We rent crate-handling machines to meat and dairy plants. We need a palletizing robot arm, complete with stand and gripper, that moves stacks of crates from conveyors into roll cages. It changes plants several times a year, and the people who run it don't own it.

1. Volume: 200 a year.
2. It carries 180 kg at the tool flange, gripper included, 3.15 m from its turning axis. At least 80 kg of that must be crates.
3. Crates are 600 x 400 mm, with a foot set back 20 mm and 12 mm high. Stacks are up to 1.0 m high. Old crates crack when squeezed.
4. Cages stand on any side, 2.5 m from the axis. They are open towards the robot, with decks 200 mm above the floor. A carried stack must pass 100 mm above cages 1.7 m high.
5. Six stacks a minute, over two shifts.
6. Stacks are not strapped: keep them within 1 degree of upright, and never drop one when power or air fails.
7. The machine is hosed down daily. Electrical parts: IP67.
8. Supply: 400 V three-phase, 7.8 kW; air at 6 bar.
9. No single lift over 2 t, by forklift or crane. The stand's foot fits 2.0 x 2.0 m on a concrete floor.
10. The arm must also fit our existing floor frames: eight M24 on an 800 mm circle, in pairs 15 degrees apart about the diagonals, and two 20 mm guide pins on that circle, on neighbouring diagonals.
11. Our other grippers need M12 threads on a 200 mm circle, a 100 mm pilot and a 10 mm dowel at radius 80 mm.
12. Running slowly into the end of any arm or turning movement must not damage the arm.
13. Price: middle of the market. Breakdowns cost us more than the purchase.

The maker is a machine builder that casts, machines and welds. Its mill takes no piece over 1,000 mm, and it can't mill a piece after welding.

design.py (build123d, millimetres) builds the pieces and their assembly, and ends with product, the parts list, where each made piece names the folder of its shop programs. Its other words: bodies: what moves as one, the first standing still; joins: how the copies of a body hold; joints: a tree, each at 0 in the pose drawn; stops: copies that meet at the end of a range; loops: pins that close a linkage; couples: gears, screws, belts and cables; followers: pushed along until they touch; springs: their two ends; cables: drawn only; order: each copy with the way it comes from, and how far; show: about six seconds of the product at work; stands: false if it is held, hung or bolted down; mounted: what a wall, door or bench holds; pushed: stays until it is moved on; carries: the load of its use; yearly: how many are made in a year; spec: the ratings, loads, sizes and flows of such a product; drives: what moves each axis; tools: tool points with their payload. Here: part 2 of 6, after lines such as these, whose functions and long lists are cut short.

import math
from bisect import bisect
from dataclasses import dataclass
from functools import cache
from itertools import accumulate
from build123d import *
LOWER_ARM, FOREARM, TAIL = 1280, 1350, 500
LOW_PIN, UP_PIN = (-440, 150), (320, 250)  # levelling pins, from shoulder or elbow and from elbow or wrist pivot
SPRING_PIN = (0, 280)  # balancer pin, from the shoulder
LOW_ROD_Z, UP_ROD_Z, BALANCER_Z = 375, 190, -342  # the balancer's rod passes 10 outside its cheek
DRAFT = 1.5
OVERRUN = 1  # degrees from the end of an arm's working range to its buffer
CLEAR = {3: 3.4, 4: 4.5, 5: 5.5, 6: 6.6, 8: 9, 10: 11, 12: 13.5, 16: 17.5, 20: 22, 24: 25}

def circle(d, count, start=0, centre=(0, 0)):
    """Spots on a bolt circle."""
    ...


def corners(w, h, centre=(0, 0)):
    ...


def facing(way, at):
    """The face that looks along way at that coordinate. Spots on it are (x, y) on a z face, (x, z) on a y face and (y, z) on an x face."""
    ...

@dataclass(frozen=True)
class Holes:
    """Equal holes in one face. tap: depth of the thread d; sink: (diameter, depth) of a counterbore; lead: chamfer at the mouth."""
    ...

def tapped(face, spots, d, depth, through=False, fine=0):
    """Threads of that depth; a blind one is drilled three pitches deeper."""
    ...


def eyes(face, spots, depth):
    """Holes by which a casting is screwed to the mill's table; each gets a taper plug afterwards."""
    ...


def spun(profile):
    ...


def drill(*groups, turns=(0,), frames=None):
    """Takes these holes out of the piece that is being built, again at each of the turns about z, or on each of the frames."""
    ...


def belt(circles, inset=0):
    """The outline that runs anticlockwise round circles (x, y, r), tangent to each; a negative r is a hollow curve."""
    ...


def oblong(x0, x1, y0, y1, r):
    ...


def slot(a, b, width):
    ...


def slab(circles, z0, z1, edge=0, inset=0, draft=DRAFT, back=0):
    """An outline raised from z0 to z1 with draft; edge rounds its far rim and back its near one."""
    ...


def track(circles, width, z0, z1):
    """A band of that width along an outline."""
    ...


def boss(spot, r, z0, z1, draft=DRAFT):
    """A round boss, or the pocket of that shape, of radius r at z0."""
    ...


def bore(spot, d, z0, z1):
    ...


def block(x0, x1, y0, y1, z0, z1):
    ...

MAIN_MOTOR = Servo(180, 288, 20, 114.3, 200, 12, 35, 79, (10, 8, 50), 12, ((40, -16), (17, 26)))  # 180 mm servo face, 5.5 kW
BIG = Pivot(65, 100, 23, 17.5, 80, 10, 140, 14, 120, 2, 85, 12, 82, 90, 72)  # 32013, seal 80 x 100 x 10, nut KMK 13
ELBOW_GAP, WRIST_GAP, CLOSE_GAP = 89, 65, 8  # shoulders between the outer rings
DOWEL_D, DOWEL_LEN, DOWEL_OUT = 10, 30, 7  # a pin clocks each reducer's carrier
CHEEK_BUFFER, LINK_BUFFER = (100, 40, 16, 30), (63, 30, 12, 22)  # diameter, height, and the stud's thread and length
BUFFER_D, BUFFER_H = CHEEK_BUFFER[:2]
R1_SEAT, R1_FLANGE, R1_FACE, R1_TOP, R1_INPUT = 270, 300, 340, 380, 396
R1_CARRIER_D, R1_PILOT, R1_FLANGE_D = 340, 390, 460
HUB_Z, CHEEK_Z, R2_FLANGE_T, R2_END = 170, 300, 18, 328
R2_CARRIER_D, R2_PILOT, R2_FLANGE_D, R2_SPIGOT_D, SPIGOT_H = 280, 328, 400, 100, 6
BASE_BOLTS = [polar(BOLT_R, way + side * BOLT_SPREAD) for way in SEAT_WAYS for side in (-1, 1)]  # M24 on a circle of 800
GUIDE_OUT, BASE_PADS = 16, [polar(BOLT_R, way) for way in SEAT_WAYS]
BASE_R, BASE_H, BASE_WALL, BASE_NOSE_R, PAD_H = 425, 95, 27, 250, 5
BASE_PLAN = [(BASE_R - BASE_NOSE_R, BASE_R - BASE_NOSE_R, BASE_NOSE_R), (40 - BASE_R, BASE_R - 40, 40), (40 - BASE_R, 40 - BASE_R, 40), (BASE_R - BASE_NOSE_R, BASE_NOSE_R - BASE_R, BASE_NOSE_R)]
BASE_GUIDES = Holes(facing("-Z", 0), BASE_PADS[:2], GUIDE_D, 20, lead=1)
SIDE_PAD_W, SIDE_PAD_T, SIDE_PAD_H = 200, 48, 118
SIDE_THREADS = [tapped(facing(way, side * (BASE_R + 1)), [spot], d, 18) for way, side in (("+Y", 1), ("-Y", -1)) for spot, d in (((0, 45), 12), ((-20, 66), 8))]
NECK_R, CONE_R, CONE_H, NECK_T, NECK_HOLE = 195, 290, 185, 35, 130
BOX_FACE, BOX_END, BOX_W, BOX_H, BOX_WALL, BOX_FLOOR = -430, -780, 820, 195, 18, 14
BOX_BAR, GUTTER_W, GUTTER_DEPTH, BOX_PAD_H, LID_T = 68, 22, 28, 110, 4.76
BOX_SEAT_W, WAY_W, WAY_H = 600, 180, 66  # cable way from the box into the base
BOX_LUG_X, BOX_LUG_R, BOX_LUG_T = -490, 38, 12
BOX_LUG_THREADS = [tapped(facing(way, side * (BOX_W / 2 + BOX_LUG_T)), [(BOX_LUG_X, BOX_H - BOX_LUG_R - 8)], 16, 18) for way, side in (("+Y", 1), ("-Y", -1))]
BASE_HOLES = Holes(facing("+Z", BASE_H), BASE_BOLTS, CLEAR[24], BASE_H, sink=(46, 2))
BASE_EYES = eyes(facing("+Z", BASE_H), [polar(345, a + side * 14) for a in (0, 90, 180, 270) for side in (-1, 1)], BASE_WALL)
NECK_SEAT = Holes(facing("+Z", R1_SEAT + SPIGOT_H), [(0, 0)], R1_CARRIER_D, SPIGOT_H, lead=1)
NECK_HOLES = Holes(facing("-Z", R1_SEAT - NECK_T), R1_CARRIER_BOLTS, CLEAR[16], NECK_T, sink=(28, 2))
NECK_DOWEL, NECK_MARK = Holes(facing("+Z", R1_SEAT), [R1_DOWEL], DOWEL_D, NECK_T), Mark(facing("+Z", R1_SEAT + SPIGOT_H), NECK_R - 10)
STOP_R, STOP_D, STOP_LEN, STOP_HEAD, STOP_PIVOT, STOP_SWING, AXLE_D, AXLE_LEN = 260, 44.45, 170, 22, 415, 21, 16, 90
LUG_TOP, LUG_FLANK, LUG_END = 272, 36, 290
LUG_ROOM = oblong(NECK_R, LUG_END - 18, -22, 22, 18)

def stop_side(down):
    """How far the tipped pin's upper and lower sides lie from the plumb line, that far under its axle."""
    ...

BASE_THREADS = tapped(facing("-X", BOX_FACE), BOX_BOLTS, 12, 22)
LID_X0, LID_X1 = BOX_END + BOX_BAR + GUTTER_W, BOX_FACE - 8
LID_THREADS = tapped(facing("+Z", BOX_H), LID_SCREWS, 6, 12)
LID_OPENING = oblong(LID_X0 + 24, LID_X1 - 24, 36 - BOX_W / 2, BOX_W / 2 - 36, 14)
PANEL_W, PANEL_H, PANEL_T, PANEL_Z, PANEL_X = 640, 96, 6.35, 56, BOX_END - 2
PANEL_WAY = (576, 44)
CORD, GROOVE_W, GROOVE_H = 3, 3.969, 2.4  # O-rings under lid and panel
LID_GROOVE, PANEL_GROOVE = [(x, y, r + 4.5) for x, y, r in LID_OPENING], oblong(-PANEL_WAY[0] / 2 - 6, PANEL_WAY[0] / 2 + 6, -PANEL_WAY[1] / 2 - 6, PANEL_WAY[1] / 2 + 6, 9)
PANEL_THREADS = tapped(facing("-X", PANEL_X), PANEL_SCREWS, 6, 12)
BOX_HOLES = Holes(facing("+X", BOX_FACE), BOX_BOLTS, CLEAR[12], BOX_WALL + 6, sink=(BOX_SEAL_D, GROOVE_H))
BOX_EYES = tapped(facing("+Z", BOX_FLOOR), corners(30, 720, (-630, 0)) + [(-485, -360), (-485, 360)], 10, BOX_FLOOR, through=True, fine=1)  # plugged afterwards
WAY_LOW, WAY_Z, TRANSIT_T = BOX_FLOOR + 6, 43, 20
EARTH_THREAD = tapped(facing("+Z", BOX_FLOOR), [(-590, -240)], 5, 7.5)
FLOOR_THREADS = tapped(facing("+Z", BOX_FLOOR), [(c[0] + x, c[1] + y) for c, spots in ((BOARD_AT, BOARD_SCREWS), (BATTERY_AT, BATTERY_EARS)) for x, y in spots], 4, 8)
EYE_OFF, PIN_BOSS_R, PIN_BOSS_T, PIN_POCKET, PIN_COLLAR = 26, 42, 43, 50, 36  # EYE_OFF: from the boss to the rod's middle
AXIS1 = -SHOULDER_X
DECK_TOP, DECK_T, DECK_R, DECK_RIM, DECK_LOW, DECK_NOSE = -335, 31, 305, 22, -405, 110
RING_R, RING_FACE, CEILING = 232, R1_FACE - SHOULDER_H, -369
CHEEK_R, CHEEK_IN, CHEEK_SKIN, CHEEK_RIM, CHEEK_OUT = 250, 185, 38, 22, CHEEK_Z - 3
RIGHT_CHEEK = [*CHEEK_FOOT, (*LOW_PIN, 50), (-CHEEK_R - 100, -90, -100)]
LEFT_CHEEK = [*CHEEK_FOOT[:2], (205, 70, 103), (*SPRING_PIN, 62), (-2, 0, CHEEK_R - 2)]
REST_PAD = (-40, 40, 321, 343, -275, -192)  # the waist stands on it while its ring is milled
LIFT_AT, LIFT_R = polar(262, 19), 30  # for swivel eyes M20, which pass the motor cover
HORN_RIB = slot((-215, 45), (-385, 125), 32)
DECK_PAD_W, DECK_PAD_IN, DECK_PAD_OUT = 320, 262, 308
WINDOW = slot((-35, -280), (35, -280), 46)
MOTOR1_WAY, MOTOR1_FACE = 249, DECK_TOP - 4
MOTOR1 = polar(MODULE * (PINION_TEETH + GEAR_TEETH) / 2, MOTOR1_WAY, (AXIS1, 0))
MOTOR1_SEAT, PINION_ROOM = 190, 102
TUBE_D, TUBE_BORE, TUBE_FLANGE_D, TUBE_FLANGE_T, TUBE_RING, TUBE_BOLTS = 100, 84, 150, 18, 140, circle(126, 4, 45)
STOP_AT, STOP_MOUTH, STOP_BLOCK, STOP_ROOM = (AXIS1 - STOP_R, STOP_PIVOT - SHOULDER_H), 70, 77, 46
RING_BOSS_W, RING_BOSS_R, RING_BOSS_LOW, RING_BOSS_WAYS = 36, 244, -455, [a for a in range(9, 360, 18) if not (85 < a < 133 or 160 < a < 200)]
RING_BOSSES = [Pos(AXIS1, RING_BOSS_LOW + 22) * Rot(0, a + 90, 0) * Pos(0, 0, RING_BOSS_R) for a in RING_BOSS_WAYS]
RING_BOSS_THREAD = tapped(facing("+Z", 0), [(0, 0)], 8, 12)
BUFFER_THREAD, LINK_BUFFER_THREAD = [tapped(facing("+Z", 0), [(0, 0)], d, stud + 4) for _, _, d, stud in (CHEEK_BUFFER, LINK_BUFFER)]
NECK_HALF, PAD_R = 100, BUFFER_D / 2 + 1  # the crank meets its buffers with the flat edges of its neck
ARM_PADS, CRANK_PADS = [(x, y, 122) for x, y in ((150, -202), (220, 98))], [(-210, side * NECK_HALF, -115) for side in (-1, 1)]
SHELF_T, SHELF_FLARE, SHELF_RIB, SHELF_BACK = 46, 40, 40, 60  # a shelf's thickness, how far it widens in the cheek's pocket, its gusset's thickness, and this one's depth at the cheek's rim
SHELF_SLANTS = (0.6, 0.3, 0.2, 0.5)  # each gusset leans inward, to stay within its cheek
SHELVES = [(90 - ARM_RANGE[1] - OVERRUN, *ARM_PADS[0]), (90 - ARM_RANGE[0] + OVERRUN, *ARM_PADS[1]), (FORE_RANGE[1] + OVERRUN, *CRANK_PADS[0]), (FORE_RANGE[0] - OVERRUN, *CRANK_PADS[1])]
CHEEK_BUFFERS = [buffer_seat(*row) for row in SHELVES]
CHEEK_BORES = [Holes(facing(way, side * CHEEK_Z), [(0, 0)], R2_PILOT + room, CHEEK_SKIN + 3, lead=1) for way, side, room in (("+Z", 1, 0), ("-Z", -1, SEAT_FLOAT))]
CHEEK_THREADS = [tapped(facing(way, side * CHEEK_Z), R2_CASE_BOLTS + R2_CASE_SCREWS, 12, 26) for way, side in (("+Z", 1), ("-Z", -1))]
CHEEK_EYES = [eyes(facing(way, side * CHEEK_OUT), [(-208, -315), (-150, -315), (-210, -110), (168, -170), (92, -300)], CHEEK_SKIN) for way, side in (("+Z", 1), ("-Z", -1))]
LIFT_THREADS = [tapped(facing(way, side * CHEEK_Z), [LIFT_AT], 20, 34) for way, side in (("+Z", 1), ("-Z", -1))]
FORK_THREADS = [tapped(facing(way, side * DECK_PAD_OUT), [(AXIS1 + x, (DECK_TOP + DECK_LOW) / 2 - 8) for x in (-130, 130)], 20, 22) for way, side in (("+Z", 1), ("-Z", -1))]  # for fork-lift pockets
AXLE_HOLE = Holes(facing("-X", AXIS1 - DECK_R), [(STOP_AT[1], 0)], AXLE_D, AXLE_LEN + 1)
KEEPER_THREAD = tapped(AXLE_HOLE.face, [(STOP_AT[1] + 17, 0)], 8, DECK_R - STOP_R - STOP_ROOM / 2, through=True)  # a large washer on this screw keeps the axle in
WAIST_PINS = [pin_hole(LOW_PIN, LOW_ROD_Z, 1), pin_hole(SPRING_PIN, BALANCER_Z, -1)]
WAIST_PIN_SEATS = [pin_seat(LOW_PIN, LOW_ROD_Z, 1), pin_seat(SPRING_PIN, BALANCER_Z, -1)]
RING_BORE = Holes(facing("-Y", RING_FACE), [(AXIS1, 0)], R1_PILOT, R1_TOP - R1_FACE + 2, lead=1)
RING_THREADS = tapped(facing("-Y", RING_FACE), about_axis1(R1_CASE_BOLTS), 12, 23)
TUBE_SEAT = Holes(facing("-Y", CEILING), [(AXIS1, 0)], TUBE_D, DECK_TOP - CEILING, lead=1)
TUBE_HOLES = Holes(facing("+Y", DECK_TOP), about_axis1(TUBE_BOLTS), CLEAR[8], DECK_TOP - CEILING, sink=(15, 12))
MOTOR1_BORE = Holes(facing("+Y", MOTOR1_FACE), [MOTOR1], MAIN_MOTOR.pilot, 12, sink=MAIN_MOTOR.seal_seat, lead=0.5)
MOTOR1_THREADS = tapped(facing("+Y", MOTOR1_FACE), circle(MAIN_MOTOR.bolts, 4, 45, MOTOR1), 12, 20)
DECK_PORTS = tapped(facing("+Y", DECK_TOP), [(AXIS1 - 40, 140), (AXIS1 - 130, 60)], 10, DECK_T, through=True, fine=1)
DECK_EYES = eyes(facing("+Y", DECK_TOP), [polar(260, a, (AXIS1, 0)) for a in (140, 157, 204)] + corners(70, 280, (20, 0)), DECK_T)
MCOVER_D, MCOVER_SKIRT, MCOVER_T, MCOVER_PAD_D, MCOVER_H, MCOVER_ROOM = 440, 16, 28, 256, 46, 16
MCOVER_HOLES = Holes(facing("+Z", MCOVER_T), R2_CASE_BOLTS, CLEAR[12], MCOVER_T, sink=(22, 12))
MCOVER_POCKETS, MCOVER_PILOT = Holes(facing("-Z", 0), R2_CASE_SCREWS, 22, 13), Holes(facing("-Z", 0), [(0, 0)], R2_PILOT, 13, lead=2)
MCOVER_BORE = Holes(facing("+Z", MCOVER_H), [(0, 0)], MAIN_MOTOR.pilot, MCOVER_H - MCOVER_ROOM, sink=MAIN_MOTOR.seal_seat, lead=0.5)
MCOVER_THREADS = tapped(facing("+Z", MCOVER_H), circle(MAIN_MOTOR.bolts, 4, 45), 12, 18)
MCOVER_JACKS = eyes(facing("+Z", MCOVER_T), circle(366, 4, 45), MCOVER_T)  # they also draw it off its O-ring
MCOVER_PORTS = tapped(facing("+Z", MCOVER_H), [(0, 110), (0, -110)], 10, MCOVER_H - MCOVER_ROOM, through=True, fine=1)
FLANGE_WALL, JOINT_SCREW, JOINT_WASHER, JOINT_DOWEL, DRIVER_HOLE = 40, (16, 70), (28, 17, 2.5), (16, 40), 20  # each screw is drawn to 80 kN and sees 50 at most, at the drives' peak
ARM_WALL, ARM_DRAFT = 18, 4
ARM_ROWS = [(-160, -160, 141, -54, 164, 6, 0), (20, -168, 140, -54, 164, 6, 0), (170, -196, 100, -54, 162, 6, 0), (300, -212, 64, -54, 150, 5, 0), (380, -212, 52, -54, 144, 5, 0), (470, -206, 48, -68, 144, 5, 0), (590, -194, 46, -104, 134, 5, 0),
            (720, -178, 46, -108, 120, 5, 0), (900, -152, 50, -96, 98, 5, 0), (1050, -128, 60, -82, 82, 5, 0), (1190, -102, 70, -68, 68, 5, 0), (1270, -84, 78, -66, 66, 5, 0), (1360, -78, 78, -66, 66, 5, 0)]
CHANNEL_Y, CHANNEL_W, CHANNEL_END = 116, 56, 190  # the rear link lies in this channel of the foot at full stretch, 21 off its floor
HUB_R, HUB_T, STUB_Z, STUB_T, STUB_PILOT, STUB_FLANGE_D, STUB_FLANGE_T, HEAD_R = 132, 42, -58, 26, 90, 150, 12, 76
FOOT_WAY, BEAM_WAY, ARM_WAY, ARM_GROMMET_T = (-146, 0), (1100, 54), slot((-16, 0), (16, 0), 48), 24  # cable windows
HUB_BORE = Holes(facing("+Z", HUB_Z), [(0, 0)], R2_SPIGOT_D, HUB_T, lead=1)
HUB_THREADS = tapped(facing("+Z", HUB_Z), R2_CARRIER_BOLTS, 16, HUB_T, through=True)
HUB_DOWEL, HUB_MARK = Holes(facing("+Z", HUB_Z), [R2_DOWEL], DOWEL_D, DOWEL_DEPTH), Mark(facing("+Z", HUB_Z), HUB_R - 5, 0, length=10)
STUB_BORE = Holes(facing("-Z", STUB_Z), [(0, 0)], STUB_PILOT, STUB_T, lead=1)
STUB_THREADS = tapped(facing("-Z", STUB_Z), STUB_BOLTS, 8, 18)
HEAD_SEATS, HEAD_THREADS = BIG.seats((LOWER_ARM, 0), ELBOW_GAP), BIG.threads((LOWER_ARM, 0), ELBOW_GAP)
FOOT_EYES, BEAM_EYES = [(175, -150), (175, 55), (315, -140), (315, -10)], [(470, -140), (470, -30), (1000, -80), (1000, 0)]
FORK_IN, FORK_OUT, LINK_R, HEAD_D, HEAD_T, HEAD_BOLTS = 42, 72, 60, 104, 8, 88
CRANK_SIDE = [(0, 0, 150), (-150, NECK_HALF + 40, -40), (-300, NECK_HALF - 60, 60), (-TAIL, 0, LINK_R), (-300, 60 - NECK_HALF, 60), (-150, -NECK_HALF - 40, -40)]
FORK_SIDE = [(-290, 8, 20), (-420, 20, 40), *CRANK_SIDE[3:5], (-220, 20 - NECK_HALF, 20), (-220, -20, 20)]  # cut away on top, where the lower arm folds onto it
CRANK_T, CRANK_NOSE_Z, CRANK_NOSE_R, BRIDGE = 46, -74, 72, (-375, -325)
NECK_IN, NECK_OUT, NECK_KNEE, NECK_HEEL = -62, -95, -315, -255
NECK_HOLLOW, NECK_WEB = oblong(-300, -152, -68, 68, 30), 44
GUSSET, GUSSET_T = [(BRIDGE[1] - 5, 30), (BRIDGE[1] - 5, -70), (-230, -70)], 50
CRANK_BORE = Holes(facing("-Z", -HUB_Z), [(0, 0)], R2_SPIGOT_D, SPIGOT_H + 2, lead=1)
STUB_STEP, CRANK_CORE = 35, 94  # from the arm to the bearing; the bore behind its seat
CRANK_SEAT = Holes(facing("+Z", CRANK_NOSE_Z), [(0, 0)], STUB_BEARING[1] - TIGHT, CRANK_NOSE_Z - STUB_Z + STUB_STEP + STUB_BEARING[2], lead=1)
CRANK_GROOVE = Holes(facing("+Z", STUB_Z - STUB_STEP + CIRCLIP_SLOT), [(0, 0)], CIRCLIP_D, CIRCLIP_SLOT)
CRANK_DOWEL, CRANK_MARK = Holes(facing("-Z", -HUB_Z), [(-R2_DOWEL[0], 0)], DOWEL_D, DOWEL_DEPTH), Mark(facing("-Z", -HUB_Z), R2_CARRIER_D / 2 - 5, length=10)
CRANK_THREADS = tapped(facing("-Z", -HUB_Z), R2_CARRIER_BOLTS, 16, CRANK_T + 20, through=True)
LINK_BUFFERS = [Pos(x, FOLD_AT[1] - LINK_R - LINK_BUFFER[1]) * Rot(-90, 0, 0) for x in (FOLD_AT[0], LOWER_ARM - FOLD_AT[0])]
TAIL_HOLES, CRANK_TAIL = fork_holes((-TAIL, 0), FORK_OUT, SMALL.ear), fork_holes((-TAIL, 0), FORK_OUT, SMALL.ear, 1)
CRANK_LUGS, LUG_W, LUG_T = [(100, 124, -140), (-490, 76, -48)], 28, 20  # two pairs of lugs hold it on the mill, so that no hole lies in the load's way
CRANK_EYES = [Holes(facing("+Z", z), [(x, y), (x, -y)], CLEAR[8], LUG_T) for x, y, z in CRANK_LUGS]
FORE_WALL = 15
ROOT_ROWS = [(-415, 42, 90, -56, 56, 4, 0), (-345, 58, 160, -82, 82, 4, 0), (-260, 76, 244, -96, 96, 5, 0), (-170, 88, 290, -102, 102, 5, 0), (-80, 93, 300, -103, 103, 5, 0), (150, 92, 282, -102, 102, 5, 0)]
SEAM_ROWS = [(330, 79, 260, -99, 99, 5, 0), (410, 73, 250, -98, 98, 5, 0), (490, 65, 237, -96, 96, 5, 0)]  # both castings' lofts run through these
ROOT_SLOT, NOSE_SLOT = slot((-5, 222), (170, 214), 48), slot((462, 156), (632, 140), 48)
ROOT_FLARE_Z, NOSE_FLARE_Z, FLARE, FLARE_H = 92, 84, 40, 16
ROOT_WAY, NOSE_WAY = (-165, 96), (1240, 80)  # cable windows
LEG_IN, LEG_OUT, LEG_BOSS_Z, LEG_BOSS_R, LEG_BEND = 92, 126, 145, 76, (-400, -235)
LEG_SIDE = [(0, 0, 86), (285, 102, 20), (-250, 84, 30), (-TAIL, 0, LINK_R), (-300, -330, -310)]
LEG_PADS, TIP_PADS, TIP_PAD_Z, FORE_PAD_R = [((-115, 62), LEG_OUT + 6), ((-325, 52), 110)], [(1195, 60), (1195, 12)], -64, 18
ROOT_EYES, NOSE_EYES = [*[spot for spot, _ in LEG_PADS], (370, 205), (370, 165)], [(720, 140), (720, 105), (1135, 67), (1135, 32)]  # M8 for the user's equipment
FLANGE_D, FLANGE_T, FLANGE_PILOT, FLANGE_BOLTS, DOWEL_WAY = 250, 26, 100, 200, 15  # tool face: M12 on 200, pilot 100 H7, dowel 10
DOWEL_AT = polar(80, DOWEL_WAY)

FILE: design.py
# ---------------------------------------------------------------- gripper, from the tool face: x along the crate, z up
# A stack of 600 x 400 crates stands on the ledges, between the posts, the back posts and the fences. The jaws shut to their cylinders' ends, where these lock, and do not squeeze it.
# A stacking crate's foot is set back 20 and is 12 high: the ledges go in beside it, under the rim, so the foot takes the load at set-down and they come out free
CRATE_X, CRATE_W, SIDE_PLAY, END_PLAY, LIP_REACH = (-100, 500), 400, 1, 5, 16
GRIP_HUB_D, GRIP_HUB_H, GRIP_PLATE_T = 230, 36, 25.4
GRIP_UNDER, GRIP_BOLTS = -GRIP_HUB_H - GRIP_PLATE_T, circle(FLANGE_BOLTS, 6, 30)
POST_W, POST_D, POST_WALL, POST_LEN, POST_SPAN, BAR = 38.1, 63.5, 2.1, 1145, 440, 31.75
JAW_Y, BACK_X, BACK_Y, GRIP_MID = CRATE_W / 2 + SIDE_PLAY, CRATE_X[0] - END_PLAY, 165, CRATE_X[1] + END_PLAY - POST_W / 2 - POST_SPAN / 2
RAIL_W, RAIL_H, RAIL_WAIST, RAIL_LEN, RAIL_PITCH, RAIL_SUNK = 20, 17.5, 14.6, 490, 60, 1.5  # profile rail, size 20, in a groove
RAIL_GROOVE = RAIL_W + 0.8  # the first rail is set by a straight edge, and the second takes its place from the jaws before it is screwed tight
CARRIAGE_W, CARRIAGE_H, CARRIAGE_GAP, CARRIAGE_LEN, CARRIAGE_BLOCK, CARRIAGE_BOLTS, CARRIAGE_Y = 44, 30, 4.6, 77.5, 50.5, (32, 36), (52, 155)
RAIL_X, RAIL_TOP, RAIL_SPOTS = [GRIP_MID + side * POST_SPAN / 2 for side in (-1, 1)], GRIP_UNDER + RAIL_SUNK, [(0, RAIL_PITCH * (k - 3.5)) for k in range(8)]
BRACKET_W, BRACKET_H, TONGUE_LEN, TONGUE_PLAY, JAW_TOP = 44.45, 45, 80, 1, RAIL_TOP - CARRIAGE_H  # a bracket's tongue is bedded in its post with gap-filling epoxy, and bolted
TONGUE_LEAD, SEAM_ROOM = 2.5, 1.5  # its lead-in, and the hollow in each narrow face for the tube's seam
SPINE_T, SPINE_H, SPINE_LEN, HANGER, AIR_Z = 38.1, 101.6, 220, 38.1, JAW_TOP - BRACKET_H / 2
AIR_BORE, AIR_BODY, AIR_NOSE, AIR_W, AIR_BOLTS, AIR_PORT, AIR_OFF, JAW_STROKE = 63, 114, 8, 75.5, 56.5, 8.2, 55, 50  # ISO 21287, and 15 longer for its end lock
HANGER_Y, HANGER_LEN, JAW_FOOT = SPINE_T / 2 + AIR_BODY + AIR_NOSE + HANGER / 2, POST_SPAN - BRACKET_W, JAW_TOP - BRACKET_H - POST_LEN
JAW_RAILS_Z, LIP_Y, JAW_LEDGE_W, JAW_LEDGE_T, FENCE_W, FENCE_LEN = (-600, JAW_FOOT + BAR / 2), CRATE_W / 2 - LIP_REACH, 58, 3.04, 40, 1100
LIP_NOSE, LIP_BEVEL = 0.8, 20  # a ledge's upper face is ground to a ramp
FENCE_REACH, FENCE_LIP, FENCE_FLARE = 18, 14, 30  # a fence's flat part behind the crate's side, and the lip that leads the stack in
BACK_BAR_Z, SHEET_T, SHEET_TOP, SHEET_SEAM, SHEET_X, STRAP_H, STRAP_T = -940, 1.9, -130, -536, BACK_X - 11, 38.1, 4.76
BACK_GAP, STRAPS_Z = 2 * BACK_Y - POST_W, (SHEET_TOP - STRAP_H / 2 + 10, SHEET_SEAM)
VALVE_AT, VALVE_T, VALVE_SCREWS = -250, 22, [(13, 11), (13, -11)]
SWITCH_AT, SWITCH_SIZE = (118, VALVE_AT), (40, 60)  # pressure switch, on the valve's supply
REGULATOR_AT, REGULATOR_W = (-105, VALVE_AT - 11.25), 40  # pressure regulator, level with the outlet that shuts the jaws
PANEL_SPOTS = [(a + x, b + y) for a, b in ((0, VALVE_AT), SWITCH_AT, REGULATOR_AT) for x, y in VALVE_SCREWS]
STRAP_THREADS = tapped(facing("+Z", STRAP_T), [(side * (BACK_GAP / 2 - 25), 9) for side in (-1, 1)], 5, STRAP_T, through=True)
STRAP_SPOTS = [(x, z + turn * y) for z, turn in zip(STRAPS_Z, (-1, 1)) for x, y in STRAP_THREADS.spots]
SPINE_THREADS = tapped(facing("+Z", 0), [(x, y) for x in (-AIR_OFF, 0, AIR_OFF) for y in (-10, 10)], 8, 18)
SPINE_HOLES = Holes(facing("+Y", SPINE_T / 2), [spot for side in (1, -1) for spot in corners(AIR_BOLTS, AIR_BOLTS, (side * AIR_OFF, AIR_Z - GRIP_UNDER))], CLEAR[8], SPINE_T)
HANGER_HOLE = Holes(facing("+Y", HANGER / 2), [(-AIR_OFF, 0)], CLEAR[10], HANGER)
HANGER_THREADS = [tapped(facing(way, side * HANGER_LEN / 2), [(0, -9), (0, 9)], 8, 19) for way, side in (("+X", 1), ("-X", -1))]
CARRIAGE_HOLES = Holes(facing("-Z", -BRACKET_H), [spot for y in CARRIAGE_Y for spot in corners(*CARRIAGE_BOLTS, (0, y))], CLEAR[5], BRACKET_H)
BRACKET_HOLES = Holes(facing("+X", BRACKET_W / 2), [(HANGER_Y + y, z - BRACKET_H / 2) for y, z in HANGER_THREADS[0].spots], CLEAR[8], BRACKET_W)
BACK_THREADS = tapped(facing("+Z", 0), [(0, y) for y in (20, 80, 140)], 10, 23)
TONGUE_HOLES = Holes(facing("+X", POST_W / 2), [(0, POST_LEN - down) for down in (18, TONGUE_LEN - 18)], CLEAR[10], POST_W)
GRIP_HUB_HOLES = Holes(facing("+Z", 0), GRIP_BOLTS, CLEAR[12], GRIP_HUB_H)
GRIP_DOWEL = Holes(facing("+Z", 0), [DOWEL_AT], DOWEL_D, GRIP_HUB_H)
RAIL_THREADS = tapped(facing("-Z", RAIL_SUNK), [(x, y) for x in RAIL_X for _, y in RAIL_SPOTS], 5, 13)
GRIP_PLATE_DOWEL = Holes(facing("-Z", 0), [DOWEL_AT], DOWEL_D, GRIP_PLATE_T)
GRIP_PLATE_HOLES = [Holes(facing("+Z", GRIP_PLATE_T), spots, CLEAR[d], GRIP_PLATE_T) for d, spots in (
    (12, GRIP_BOLTS), (10, [(-y, side * BACK_Y) for side in (1, -1) for _, y in BACK_THREADS.spots]), (8, [(GRIP_MID + x, y) for x, y in SPINE_THREADS.spots]))]


# ---------------------------------------------------------------- lofts for the hollow arms


def section(x, y0, y1, z0, z1, n, mid, slope, side):
    """The outline across X at x: y0 to y1 wide at height mid, z0 to z1 high. n: 2 an ellipse, 3 full, 6 nearly square; (above, below) if they differ. Both halves lean in from mid by slope, the draft."""
    y, half, edges = (y0 + y1) / 2, (y1 - y0) / 2, []
    for high, power in zip((z1 - mid, z0 - mid), n if isinstance(n, tuple) else (n, n)):
        if abs(high) < 1e-6:
            edges.append(Edge.make_line((x, y1, mid), (x, y0, mid)))
            continue
        lean = min(slope * abs(high), 0.6 * half)
        turns = [k * math.pi / 400 for k in range(401)]
        rise = [abs(math.sin(t)) ** (2 / power) if 0 < k < 400 else 0 for k, t in enumerate(turns)]
        fine = [Vector(x, y + (half - lean * r) * math.copysign(abs(math.cos(t)) ** (2 / power), math.cos(t)), mid + high * r) for t, r in zip(turns, rise)]
        run = [0, *accumulate((b - a).length for a, b in zip(fine, fine[1:]))]
        spots = [(bisect(run, s := run[-1] * k / 12) - 1, s) for k in range(1, 12)]
        points = [fine[0], *(fine[i] + (fine[i + 1] - fine[i]) * ((s - run[i]) / (run[i + 1] - run[i])) for i, s in spots), fine[-1]]
        ways = [Vector(0, -lean, way * high).normalized() * (run[-1] / 12) for way in (1, -1)]
        edges.append(Edge.make_spline(points, ways, parameters=list(range(13)), scale=False))
    return Wire([edges[side < 0], Edge.make_line((x, y0, mid), (x, y1, mid))] if side else edges)


def rounded(s, depth, how, tip=0.12):
    """Rows that close the end s over depth: a "dome", a barrel about "y" or "z" (which narrows at its tip, for draft), or "flat" with an edge of that radius."""
    x, y0, y1, z0, z1, n, mid = s
    y, out = (y0 + y1) / 2, []
    for f in (tip, *(f for f in (0.2, 0.3, 0.4, 0.5, 0.6, 0.7, 0.8, 0.87, 0.93, 0.97, 0.99, 1) if f > tip)):
        fy, fz = {"dome": (f, f), "y": (1, f), "z": (f, 1 - (1 - f) ** 4 * 1.3), "flat": (1, 1)}[how]
        edge = abs(depth) * (1 - f) * (how == "flat")
        out.append((x + depth * (1 - math.sqrt(1 - f * f)), y + (y0 - y) * fy + edge, y + (y1 - y) * fy - edge, mid + (z0 - mid) * fz + edge, mid + (z1 - mid) * fz - edge, n, mid))
    return out


def even(rows):
    """Rows at even steps, on curves that pass through the given ones and never overshoot them: a loft through uneven sections bulges."""
    flat = [(*r[:5], *(r[5] if isinstance(r[5], tuple) else (r[5], r[5])), r[6]) for r in rows]
    steps = [math.hypot(b[0] - a[0], max(abs(v - u) for u, v in zip(a[1:5], b[1:5]))) for a, b in zip(flat, flat[1:])]
    rates = [[(v - u) / h for u, v in zip(a, b)] for a, b, h in zip(flat, flat[1:], steps)]
    slopes = [rates[0], *([2 * p * q / (p + q) if p * q > 0 else 0 for p, q in zip(a, b)] for a, b in zip(rates, rates[1:])), rates[-1]]
    out, count = [], min(max(round(sum(steps) / 20), 20), 90)
    for i in range(count):
        s, k = i * sum(steps) / (count - 1), 0
        while k < len(steps) - 1 and s > steps[k]:
            s, k = s - steps[k], k + 1
        t, h = s / steps[k], steps[k]
        r = [(1 + 2 * t) * (1 - t) ** 2 * a + t * (1 - t) ** 2 * h * p + t * t * (3 - 2 * t) * b + t * t * (t - 1) * h * q for a, b, p, q in zip(flat[k], flat[k + 1], slopes[k], slopes[k + 1])]
        out.append((*r[:5], (r[5], r[6]), r[7]))
    return out


def laid(rows, wall, start, end, past):
    rows = [(*r[:5], r[5] if len(r) > 5 else 2.5, r[6] if len(r) > 6 else (r[3] + r[4]) / 2) for r in rows]
    if wall:
        slope = lambda k, i: (rows[min(k + 1, len(rows) - 1)][i] - rows[max(k - 1, 0)][i]) / (rows[min(k + 1, len(rows) - 1)][0] - rows[max(k - 1, 0)][0])
        rows = [(r[0], *(r[i] + wall * math.hypot(1, slope(k, i)) * (1 if i % 2 else -1) for i in range(1, 5)), *r[5:]) for k, r in enumerate(rows)]
    for way, how in ((1, start), (-1, end)):
        first, rest = (rows[0], rows[1:]) if way > 0 else (rows[-1], rows[-2::-1])
        first = (first[0] + way * (wall if how else -past * bool(wall)), *first[1:])
        rows = ((rounded(first, way * max(how[0] - wall, 1), *how[1:]) if how else [first]) + rest)[::way]
    return even(rows)


def body(rows, wall=0.0, start=None, end=None, side=0, past=1.0, draft=1.5, at=Plane.XY):
    """A smooth solid along X through rows (x, y0, y1, z0, z1, n, mid); n and mid may be left off; mid = z0 (a flat bottom) is for solid bodies with square or dome ends only.
    start, end: (depth, "dome", "y", "z" or "flat") closes that end inside the first or last x, round or with an edge radius, and the next row lies further in than depth; None cuts it square and leaves it open.
    With wall: the room inside, which runs past an open end. side: 1 or -1 gives only what lies above or below mid; a room then reaches 1 past it, so that a half shell is the one less the other. at: where X, Y and Z lie."""
    rows = [(*r[:6], r[6] - side * bool(wall)) for r in laid(rows, wall, start, end, past)]
    near = [(rows[max(k - 1, 0)], rows[min(k + 1, len(rows) - 1)]) for k in range(len(rows))]
    steep = [min(math.hypot(1, max(abs(b[1] - a[1]), abs(b[2] - a[2])) / (b[0] - a[0])), 4) for a, b in near]
    return Solid.make_loft([at * section(*r, math.tan(math.radians(draft)) * s, side) for r, s in zip(rows, steep)])


# ---------------------------------------------------------------- castings: each takes the stock that its machined faces get
UPRIGHT = Rot(-90, 0, 0)  # turns a piece's z into the arm's y
PANEL_FACE = Location(Plane((PANEL_X, 0, PANEL_Z), x_dir=(0, 1, 0), z_dir=(-1, 0, 0)))


def base_hollow(stock=0):
    with BuildPart() as hollow:
        add(slab(BASE_PLAN, -stock, BASE_H - BASE_WALL, edge=8, inset=BASE_WALL + 6))
        add(spun([(0, 0), (2 * CONE_R - 24, 0), (2 * CONE_R - 24, BASE_H - BASE_WALL), (2 * (NECK_R - BASE_WALL), CONE_H - 12), (2 * (NECK_R - BASE_WALL) - 4, R1_SEAT - NECK_T), (NECK_HOLE, R1_SEAT - NECK_T), (NECK_HOLE, R1_SEAT + 20), (0, R1_SEAT + 20)]))
        add(block(BOX_FACE - 20, -CONE_R, -WAY_W / 2, WAY_W / 2, -stock, WAY_H))
        add(slab(LUG_ROOM, 0, LUG_TOP - LUG_FLANK, edge=8))
    return hollow.part


def across_x(points, x0, x1):
    """A half section (y, z), mirrored about y = 0 and drawn out along x."""
    with BuildPart() as part:
        with BuildSketch(Plane.YZ.offset(x0)):
            Polygon(*points, *[(-y, z) for y, z in points[::-1]], align=None)
        extrude(amount=x1 - x0, dir=(1, 0, 0))
    return part.part


def stop_lug():
    top, knee = [stop_side(STOP_PIVOT - LUG_TOP + down)[1] - STOP_R * math.sin(math.radians(OVERRUN)) for down in (0, LUG_FLANK)]
    with BuildPart() as lug:
        add(across_x([(knee + 4, BASE_H - 10), (knee, LUG_TOP - LUG_FLANK), (top, LUG_TOP)], NECK_R - 15, LUG_END + 10))
        add(boss((0, 0), LUG_END + 5, BASE_H - 10, LUG_TOP + 5), mode=Mode.INTERSECT)
    return lug.part


def base_casting(stock=0):
    with BuildPart() as base:
        add(slab(BASE_PLAN, PAD_H, BASE_H, edge=12))
        with BuildSketch(Plane.XZ):
            Polygon((0, PAD_H), (CONE_R + 20, PAD_H), (CONE_R + 20, BASE_H - 2), (CONE_R, BASE_H + 4), (NECK_R + 2, CONE_H), (NECK_R, R1_SEAT + SPIGOT_H + stock), (0, R1_SEAT + SPIGOT_H + stock), align=None)
        revolve(axis=Axis.Z)
        add(block(BOX_FACE - stock, -BASE_R + 45, -BOX_SEAT_W / 2, BOX_SEAT_W / 2, PAD_H, BASE_H - 14))
        add([stop_lug(), *[Rot(0, 0, turn) * slab(oblong(-SIDE_PAD_W / 2, SIDE_PAD_W / 2, BASE_R - SIDE_PAD_T, BASE_R + 1, 10), PAD_H, SIDE_PAD_H, edge=4) for turn in (0, 180)]])
        add(base_hollow(stock), mode=Mode.SUBTRACT)
        for y in (-1, 1):
            add(block(-BASE_R + 10, -BASE_R + 36, y * 200 - 80, y * 200 + 80, PAD_H, BASE_H - 20))
        add([boss(spot, 24, -stock, BASE_H - 10, -DRAFT) for spot in BASE_BOLTS] + [boss(spot, 19, -stock, BASE_H - 10, -DRAFT) for spot in BASE_PADS])
        add(bore((0, 0), R1_CARRIER_D - 2 * stock, R1_SEAT + stock, R1_SEAT + 20), mode=Mode.SUBTRACT)
    return base.part


def make_base():
    with BuildPart() as base:
        add(base_casting())
        drill(BASE_HOLES, BASE_GUIDES, BASE_EYES, NECK_SEAT, NECK_HOLES, NECK_DOWEL, BASE_THREADS, *SIDE_THREADS)
        add(NECK_MARK.notch(), mode=Mode.SUBTRACT)
    return base.part


def box_hollow():
    x0, x1, y = BOX_END + BOX_WALL + 4, BOX_FACE - BOX_WALL - 6, BOX_W / 2 - BOX_WALL - 4
    with BuildPart() as hollow:
        add(slab(oblong(x0, x1, -y, y, 14), BOX_FLOOR, BOX_H - GUTTER_DEPTH - BOX_WALL, edge=6, back=6, draft=0))
        add(slab(LID_OPENING, BOX_H / 2, BOX_H + 20, draft=0))
        add(block(x1 - 20, BOX_FACE + 20, -WAY_W / 2, WAY_W / 2, WAY_LOW, WAY_H))
        add(block(PANEL_X - 20, x0 + 20, -PANEL_WAY[0] / 2, PANEL_WAY[0] / 2, PANEL_Z - PANEL_WAY[1] / 2, PANEL_Z + PANEL_WAY[1] / 2))
    return hollow.part


def box_lugs():
    """A round-topped lifting lug on each side wall."""
    top, reach = BOX_LUG_THREADS[0].spots[0][1], BOX_W / 2 + BOX_LUG_T
    with BuildPart() as lugs:
        add(Rot(90, 0, 0) * slab([(BOX_LUG_X, top, BOX_LUG_R), (BOX_LUG_X, 0, BOX_LUG_R + 6)], -reach, reach, draft=0))
        add(slab(oblong(BOX_END, BOX_FACE, -reach, reach, 5), 0, BOX_H, draft=1), mode=Mode.INTERSECT)
    return lugs.part


def box_casting(stock=0):
    plan = oblong(BOX_END, BOX_FACE - 3, -BOX_W / 2, BOX_W / 2, 16)
    with BuildPart() as box:
        add([slab(plan, 0, BOX_H + LID_T, edge=4, draft=1), box_lugs()])
        add(block(PANEL_X - stock, BOX_FACE + stock, -PANEL_W / 2 - 6, PANEL_W / 2 + 6, 0, BOX_PAD_H))
        add(block(LID_X0 - 2, BOX_FACE, -BOX_W / 2, BOX_W / 2, BOX_H + stock, BOX_H + 20), mode=Mode.SUBTRACT)
        add(slab(slot((LID_X0 - GUTTER_W / 2, 32 - BOX_W / 2), (LID_X0 - GUTTER_W / 2, BOX_W / 2 - 32), GUTTER_W), BOX_H + LID_T + 1, BOX_H - GUTTER_DEPTH), mode=Mode.SUBTRACT)
        add(box_hollow(), mode=Mode.SUBTRACT)
    return box.part


def make_connector_box():
    with BuildPart() as box:
        add(box_casting())
        add([track(LID_GROOVE, GROOVE_W, BOX_H, BOX_H - GROOVE_H), PANEL_FACE * track(PANEL_GROOVE, GROOVE_W, 0, -GROOVE_H)], mode=Mode.SUBTRACT)
        drill(LID_THREADS, PANEL_THREADS, BOX_HOLES, BOX_EYES, FLOOR_THREADS, EARTH_THREAD, *BOX_LUG_THREADS)
    return box.part


def shelf(outline, slant, angle, x, y, z):
    """It carries the buffer for the pad (x, y, z) of a link at that angle: a plate with a gusset behind it. In the cheek's pocket both spread out to rim and skin."""
    way, away, side = math.copysign(1, x), math.copysign(1, y), math.copysign(1, z)
    face, middle = y + away * BUFFER_H, y + away * (BUFFER_H + SHELF_T / 2)

    def plate(flare):
        return oblong(x - PAD_R - flare, x + PAD_R + flare, *sorted((face, face + away * SHELF_T)), 8)

    def gusset(back):
        return slot((x, middle), (x - way * (back + 5) * slant, middle + away * (back + 5)), SHELF_RIB)

    def between(a, za, b, zb):
        return loft([Rot(0, 0, angle) * Pos(0, 0, level) * belt(plan) for plan, level in ((a, za), (b, zb))], ruled=True, mode=Mode.PRIVATE)

    tip, mouth, floor = z - side * PAD_R, side * (CHEEK_IN + 4), side * (CHEEK_OUT - CHEEK_SKIN + 2)
    with BuildPart() as part:
        add([between(gusset(0), tip + side * 6, gusset(SHELF_BACK), mouth), between(gusset(SHELF_BACK), mouth, gusset(2 * SHELF_BACK), floor), between(plate(SHELF_FLARE / 4), mouth, plate(SHELF_FLARE), floor)])
        add(slab(outline, 0, side * CHEEK_OUT, inset=6, draft=0), mode=Mode.INTERSECT)
        add(bore((0, 0), R2_PILOT + 16, -CHEEK_Z, CHEEK_Z), mode=Mode.SUBTRACT)
        add(Rot(0, 0, angle) * slab(plate(0), tip, side * (CHEEK_OUT - 20), edge=3, draft=0))
    return part.part


def stop_pocket():
    """In the deck's own frame, z up."""
    wide = STOP_HEAD + 12
    knee = (wide - stop_side(0)[0]) / math.tan(math.radians(STOP_SWING))
    return Pos(STOP_AT[0], 0, STOP_AT[1]) * across_x([(stop_side(STOP_MOUTH + 5)[0], -STOP_MOUTH - 5), (wide, -knee), (wide, wide)], -STOP_ROOM / 2, STOP_ROOM / 2)


def cheek(outline, side, pin, rod_z, stock):
    """One side of the waist: a skin with a rim, the reducer's seat and a pin's boss."""
    face = abs(rod_z) - EYE_OFF
    behind = face - PIN_BOSS_T - 3
    with BuildPart() as part:
        add(slab(outline, side * CHEEK_IN, side * CHEEK_OUT, edge=16, back=5))
        add(slab([(x, y, r) if r > CHEEK_RIM + 4 or r < 0 else (x + 12, y + 12, r + 12) for x, y, r in outline], side * (CHEEK_IN - 1), side * (CHEEK_OUT - CHEEK_SKIN), inset=CHEEK_RIM), mode=Mode.SUBTRACT)
        add(block(-CHEEK_R - 5, DECK_NOSE - 30, DECK_LOW - 1, DECK_TOP - DECK_T + 4, *sorted((side * (CHEEK_IN - 1), side * (CHEEK_OUT - CHEEK_SKIN)))), mode=Mode.SUBTRACT)
        add(boss((0, 0), MCOVER_D / 2 + 3, side * (CHEEK_OUT - 20), side * (CHEEK_Z + stock)))
        add(boss(pin, PIN_BOSS_R - 2, side * (CHEEK_OUT - 20), side * (face + stock)))
        add(boss(LIFT_AT, LIFT_R + 3, side * (CHEEK_IN + 6), side * (CHEEK_Z + stock)))
        add([shelf(outline, slant, *row) for slant, row in zip(SHELF_SLANTS, SHELVES) if row[3] * side > 0])
        if side > 0:
            add(slab(HORN_RIB, CHEEK_OUT - CHEEK_SKIN + 2, CHEEK_IN + 20, edge=5))
        if behind > CHEEK_OUT - CHEEK_SKIN:
            add(boss(pin, PIN_POCKET / 2, side * (CHEEK_IN - 1), side * behind, 0.5), mode=Mode.SUBTRACT)
        else:
            add(bore(pin, PIN_POCKET + 4, side * behind, side * (CHEEK_OUT - 20)))
        add(bore((0, 0), R2_PILOT - 2 * stock, side * CHEEK_IN, side * (CHEEK_Z + 10)), mode=Mode.SUBTRACT)
        add(slab(WINDOW, side * CHEEK_IN, side * (CHEEK_Z + 10), draft=0), mode=Mode.SUBTRACT)
    return part.part

def waist_casting(stock=0):
    under, inside = DECK_TOP - DECK_T, CHEEK_OUT - CHEEK_SKIN + 8
    plan = [(AXIS1, 0, DECK_R), (DECK_NOSE - 30, 30 - inside, 30), (DECK_NOSE - 30, inside - 30, 30)]
    axis, motor = (AXIS1, 0), (MOTOR1[0], -MOTOR1[1])
    lobe = oblong(motor[0] - 102, motor[0] + 102, motor[1] - 102, motor[1] + 102, 30)
    with BuildPart() as deck:
        add(slab(plan, DECK_LOW, DECK_TOP, edge=10, draft=0))
        add(slab(plan, DECK_LOW, under, inset=DECK_RIM, draft=0), mode=Mode.SUBTRACT)
        add(bore(axis, 2 * RING_R, RING_FACE - stock, under))
        add([slab(oblong(AXIS1 - DECK_PAD_W / 2, AXIS1 + DECK_PAD_W / 2, *sorted((side * DECK_PAD_IN, side * DECK_PAD_OUT)), 10), DECK_LOW, DECK_TOP - 6, edge=4, draft=0) for side in (1, -1)])
        add(block(AXIS1 - DECK_R, AXIS1 - RING_R + 20, -STOP_BLOCK, STOP_BLOCK, STOP_AT[1] - STOP_MOUTH, under) & bore(axis, 2 * DECK_R, RING_FACE, under))
        add(stop_pocket(), mode=Mode.SUBTRACT)
        add(bore(motor, MAIN_MOTOR.pilot + 36, MOTOR1_FACE - PINION_ROOM - 20, under))
        add(bore(axis, R1_PILOT - 6, RING_FACE - 10, under), mode=Mode.SUBTRACT)
        add(slab(lobe, under - 8, DECK_TOP, edge=3, draft=0))  # it runs on into the grease room, and keeps the motor's threads blind
        add(bore(axis, TUBE_FLANGE_D + 6, CEILING - stock, under))
        add(bore(axis, TUBE_D - 2 * stock, RING_FACE, DECK_TOP), mode=Mode.SUBTRACT)
        add(bore(motor, MAIN_MOTOR.pilot - 6, MOTOR1_FACE - PINION_ROOM, DECK_TOP), mode=Mode.SUBTRACT)
    with BuildPart() as waist:
        add([UPRIGHT * deck.part, *[place * block(-RING_BOSS_W / 2, RING_BOSS_W / 2, -22, under - RING_BOSS_LOW - 20, -20, 0) for place in RING_BOSSES]])
        add(cheek(RIGHT_CHEEK, 1, LOW_PIN, LOW_ROD_Z, stock))
        add([cheek(LEFT_CHEEK, -1, SPRING_PIN, BALANCER_Z, stock), block(*REST_PAD)])
        add(UPRIGHT * bore(axis, R1_PILOT - 6, RING_FACE - 10, CEILING - 10), mode=Mode.SUBTRACT)
    return waist.part


def make_waist():
    with BuildPart() as waist:
        add(waist_casting())
        with BuildSketch(Plane.XZ.offset(-MOTOR1_FACE)):
            with Locations(MOTOR1):
                RectangleRounded(MOTOR1_SEAT, MOTOR1_SEAT, 15)
        extrude(amount=MOTOR1_FACE - DECK_TOP, mode=Mode.SUBTRACT)
        drill(*CHEEK_BORES, *CHEEK_THREADS, *CHEEK_EYES, *LIFT_THREADS, *WAIST_PINS, RING_BORE, RING_THREADS, TUBE_HOLES, MOTOR1_THREADS, DECK_PORTS, DECK_EYES)
        drill(*WAIST_PIN_SEATS, TUBE_SEAT, MOTOR1_BORE, *FORK_THREADS, AXLE_HOLE, KEEPER_THREAD)
        drill(RING_BOSS_THREAD, frames=RING_BOSSES)
        drill(BUFFER_THREAD, frames=CHEEK_BUFFERS)
    return waist.part


def motor_cover_casting(stock=0):
    with BuildPart() as cover:
        add(spun([(MAIN_MOTOR.pilot - 2 * stock, MCOVER_ROOM), (MCOVER_PAD_D + 6, MCOVER_ROOM), (MCOVER_PAD_D + 26 + 6 * stock, 13 - stock), (R2_PILOT - 2 * stock, 13 - stock), (R2_PILOT - stock, -stock), (R2_FLANGE_D + 2 - 2 * stock, -stock), (R2_FLANGE_D + 2 - stock, -MCOVER_SKIRT),
                  (MCOVER_D, -MCOVER_SKIRT), (MCOVER_D - 3, MCOVER_T, 8), (R2_PILOT + 10, MCOVER_T), (MCOVER_PAD_D + 2, MCOVER_H - 4), (MCOVER_PAD_D + 1.6 - 0.1 * stock, MCOVER_H + stock), (MAIN_MOTOR.pilot - 2 * stock, MCOVER_H + stock)]))
    return cover.part


def make_motor_cover():
    with BuildPart() as cover:
        add(motor_cover_casting())
        drill(MCOVER_HOLES, MCOVER_BORE, MCOVER_THREADS, MCOVER_JACKS, MCOVER_PORTS, MCOVER_POCKETS, MCOVER_PILOT)
    return cover.part


WINDOWS = [Pos(*spot) * Rot(0, 0, turn) * UPRIGHT for spot, turn in ((FOOT_WAY, 90), (BEAM_WAY, 0), (ROOT_WAY, 180), (NOSE_WAY, 0))]


def window(k):
    """A cable window through the wall of an arm."""
    return WINDOWS[k] * slab(ARM_WAY, -40, 40, draft=0)


FOOT_THREADS, BEAM_THREADS = [eyes(facing("+Z", HUB_Z), spots, 2 * HUB_Z) for spots in (FOOT_EYES, BEAM_EYES)]
ROOT_THREADS, NOSE_THREADS = [tapped(facing("+Z", LEG_BOSS_Z), spots, 8, 2 * LEG_BOSS_Z, through=True) for spots in (ROOT_EYES, NOSE_EYES)]


@dataclass(frozen=True)
class Seam:
    """The joint across an arm. Each casting ends in a flange that is milled in the set-ups of its bores, so that these, and not the foundry, give the arm its length; flange sealant shuts the seam.
    It leans by tilt, so that a long driver reaches the screws through holes in the first casting's end. Spots are (y, z) on it; way is its opening."""

    centre: tuple
    tilt: float
    screws: list
    dowels: list
    way: list
    reach: float

    @property
    def frame(self):
        return Pos(*self.centre) * Rot(0, 0, self.tilt)

    @property
    def clearance(self):
        return Holes(facing("-X", -FLANGE_WALL), self.screws, CLEAR[JOINT_SCREW[0]], FLANGE_WALL)

    @property
    def threads(self):
        return tapped(facing("-X", 0), self.screws, JOINT_SCREW[0], FLANGE_WALL, through=True)

    @property
    def driver_holes(self):
        return Holes(facing("-X", -self.reach), self.screws, DRIVER_HOLE, self.reach - 2 * FLANGE_WALL)

    def dowel_holes(self, way):
        return Holes(facing(way, 0), self.dowels, JOINT_DOWEL[0], FLANGE_WALL, lead=0.5)

    def pin_seat(self, k):
        """The mouth of dowel hole k; its z points into the second casting, and its x along the line of both holes."""
        return Location(Plane((0, *self.dowels[k]), x_dir=(0, 1, 0), z_dir=(1, 0, 0)))

    def span(self, start, end):
        return self.frame * block(start, end, -500, 500, -400, 400)

    def opening(self, start, end, inset=0):
        return self.frame * (Plane.YZ * slab(self.way, start, end, inset=inset, draft=0))

    def first(self, outside, hollow, stock=0):
        return outside - self.span(stock, FOREARM), hollow - self.span(-FLANGE_WALL, FOREARM) + self.opening(-FLANGE_WALL - 1, stock + 1)

    def second(self, outside, hollow, stock=0):
        return outside - self.span(-FOREARM, -stock), hollow - self.span(-FOREARM, FLANGE_WALL) + self.opening(-stock - 1, FLANGE_WALL + 1)


ARM_SEAM = Seam((390, -80), -8, corners(168, 96, (-4, 38)) + [(0, -12), (0, 102)], [(-90, 38), (86, 38)], oblong(-60, 60, 8, 80, 20), 580)
FORE_SEAM = Seam((418, 161), -4, corners(106, 104), [(-55, 0), (55, 0)], oblong(-33, 33, -62, 62, 25), 800)


def arm_pad(x, y, z):
    """It rises from the parting with draft, and lies at y where its buffer begins."""
    face = y + math.copysign((z - BUFFER_D / 2) * math.tan(math.radians(DRAFT)), y)
    return slab(oblong(x - PAD_R - 5, x + PAD_R + 5, *sorted((face, y - math.copysign(60, y))), 6), 0, min(z + PAD_R, HUB_Z - 4), edge=3)


def arm_channel(wall=0):
    """With wall: the room that it and its walls take."""
    return Plane.YZ * slab(oblong(CHANNEL_Y - wall, 2 * CHANNEL_Y, -CHANNEL_W / 2 - wall, CHANNEL_W / 2 + wall, 8 + wall), -CHANNEL_END, CHANNEL_END, draft=0)


@cache
def arm_skin():
    return body(ARM_ROWS, start=(160, "z"), end=(80, "z"), draft=ARM_DRAFT)


@cache
def arm_outside(stock=0):
    with BuildPart() as arm:
        add(arm_skin())
        add([boss((0, 0), HUB_R + 3, 60, HUB_Z + stock), boss((0, 0), STUB_FLANGE_D / 2 + 6, -20, STUB_Z - stock)])
        add([boss((LOWER_ARM, 0), HEAD_R - 2, side * 20, side * (BIG.half(ELBOW_GAP) + stock)) for side in (1, -1)])
        add([*[arm_pad(*pad) for pad in ARM_PADS], *[seat * boss((0, 0), LINK_BUFFER[0] / 2 + 2, 0, -40, -10) for seat in LINK_BUFFERS]])
        add(arm_channel(), mode=Mode.SUBTRACT)
    return arm.part


@cache
def arm_hollow(stock=0):
    with BuildPart() as hollow:
        add(body([*ARM_ROWS[:-2], (1225, -94, 74, -67, 67, 5, 0)], ARM_WALL, start=(160, "z"), end=(30, "flat"), draft=ARM_DRAFT))
        add([boss((0, 0), HUB_R - 4, HUB_Z - HUB_T, HUB_Z, -20), boss((0, 0), STUB_FLANGE_D / 2, STUB_Z + STUB_T, STUB_Z, -20), arm_channel(ARM_WALL)], mode=Mode.SUBTRACT)
        add([boss((0, 0), HUB_R - 11, HUB_Z - HUB_T, 60, 12), bore((0, 0), R2_SPIGOT_D - 2 * stock, 100, HUB_Z + 10), bore((0, 0), STUB_PILOT - 2 * stock, 0, STUB_Z - 10)])
        add([window(0), window(1)])
    return hollow.part


def make_lower_arm_foot():
    outside, hollow = ARM_SEAM.first(arm_outside(), arm_hollow())
    with BuildPart() as foot:
        add(outside)
        add(hollow, mode=Mode.SUBTRACT)
        drill(HUB_BORE, HUB_THREADS, HUB_DOWEL, STUB_BORE, STUB_THREADS, FOOT_THREADS)
        drill(ARM_SEAM.clearance, ARM_SEAM.driver_holes, ARM_SEAM.dowel_holes("+X"), frames=[ARM_SEAM.frame])
        add(HUB_MARK.notch(), mode=Mode.SUBTRACT)
    return foot.part


def make_lower_arm():
    outside, hollow = ARM_SEAM.second(arm_outside(), arm_hollow())
    with BuildPart() as beam:
        add(outside)
        add(hollow, mode=Mode.SUBTRACT)
        drill(*HEAD_SEATS, *HEAD_THREADS, BEAM_THREADS)
        drill(ARM_SEAM.threads, ARM_SEAM.dowel_holes("-X"), frames=[ARM_SEAM.frame])
        drill(LINK_BUFFER_THREAD, frames=LINK_BUFFERS)
    return beam.part


def prism(points, reach, draft=0):
    """An anticlockwise plan (x, z), drawn out both ways along y."""
    with BuildPart() as part:
        with BuildSketch(Plane.XZ):
            Polygon(*points, align=None)
        extrude(amount=reach, both=True, taper=draft)
    return part.part


@cache
def crank_casting(stock=0):
    end = -TAIL - LINK_R - 5
    web = [(160, 3 - HUB_Z), (160, CRANK_T - HUB_Z), (-95, CRANK_T - HUB_Z), (-170, NECK_IN), (-470, NECK_IN), (-470, -FORK_OUT - 1), (-370, NECK_OUT), (NECK_KNEE, NECK_OUT), (NECK_HEEL, 3 - HUB_Z)]
    fork = [(-285, -FORK_OUT - 1), (BRIDGE[1], -FORK_IN + 12), (BRIDGE[1], FORK_IN + 4), (-350, FORK_OUT + 1), (end, FORK_OUT + 1), (end, -FORK_OUT - 1)]
    with BuildPart() as crank:
        add(slab(FORK_SIDE, -HUB_Z, HUB_Z, draft=0))
        add(prism(fork, 160, DRAFT) + (prism(GUSSET, 160, DRAFT) & block(end, 0, -GUSSET_T, 0, -HUB_Z, HUB_Z)), mode=Mode.INTERSECT)
        add(slab(CRANK_SIDE, -HUB_Z, HUB_Z, draft=0) & prism(web, 160, DRAFT))
        add(slab(NECK_HOLLOW, -HUB_Z, NECK_IN - NECK_WEB, edge=12, draft=5), mode=Mode.SUBTRACT)
        add([prism([(x + LUG_W / 2, z - LUG_T), (x + LUG_W / 2, z), (x - LUG_W / 2, z), (x - LUG_W / 2, z - LUG_T)], y + LUG_W / 2 - 2, DRAFT) for x, y, z in CRANK_LUGS])
        add([bore((0, 0), R2_CARRIER_D + 6, -HUB_Z - stock, 20 - HUB_Z), boss((0, 0), CRANK_NOSE_R, 30 - HUB_Z, CRANK_NOSE_Z + stock)])
        add(bore((0, 0), CRANK_CORE, -HUB_Z - stock, 0), mode=Mode.SUBTRACT)
        with BuildSketch():  # the rear link folds down over the bridge
            Polygon((end, -120), (BRIDGE[0], -120), (BRIDGE[0], -16), (BRIDGE[1] + 30, 30), (BRIDGE[1] + 30, 120), (end, 120), align=None)
        extrude(amount=FORK_IN, both=True, mode=Mode.SUBTRACT)
    return crank.part


def make_crank():
    with BuildPart() as crank:
        add(crank_casting())
        drill(CRANK_BORE, CRANK_SEAT, CRANK_THREADS, CRANK_DOWEL, *CRANK_TAIL, *CRANK_EYES)
        drill(CRANK_GROOVE)
        add(CRANK_MARK.notch(), mode=Mode.SUBTRACT)
    return crank.part


def root_outside(stock=0):
    end = -TAIL - LINK_R - 5
    leg = [(340, LEG_IN), (340, LEG_OUT), (LEG_BEND[1] + 15, LEG_OUT), (LEG_BEND[0] - 25, FORK_OUT), (end, FORK_OUT), (end, FORK_IN), (LEG_BEND[0], FORK_IN), (LEG_BEND[1], LEG_IN)]
    with BuildPart() as legs:
        add(slab(LEG_SIDE, FORK_IN - 2, LEG_OUT, edge=10))
        add(prism(leg, 300), mode=Mode.INTERSECT)
        add(boss((0, 0), LEG_BOSS_R - 3, LEG_OUT - 15, LEG_BOSS_Z + stock))
        add([boss(spot, FORE_PAD_R, top - 24, top) for spot, top in LEG_PADS])
        add(bore((0, 0), BIG.ear - 2 * stock, 0, LEG_BOSS_Z + 10), mode=Mode.SUBTRACT)
        mirror(about=Plane.XY)
    with BuildPart() as root:
        add(body(ROOT_ROWS + SEAM_ROWS))
        add(legs.part)
    return root.part


def root_hollow():
    with BuildPart() as hollow:
        add(body([(-392, 47, 116, -66, 66, 4, 0), *ROOT_ROWS[1:], *SEAM_ROWS], FORE_WALL, start=(21, "flat")))
        add([window(2), flared(ROOT_SLOT, ROOT_FLARE_Z)])
    return hollow.part
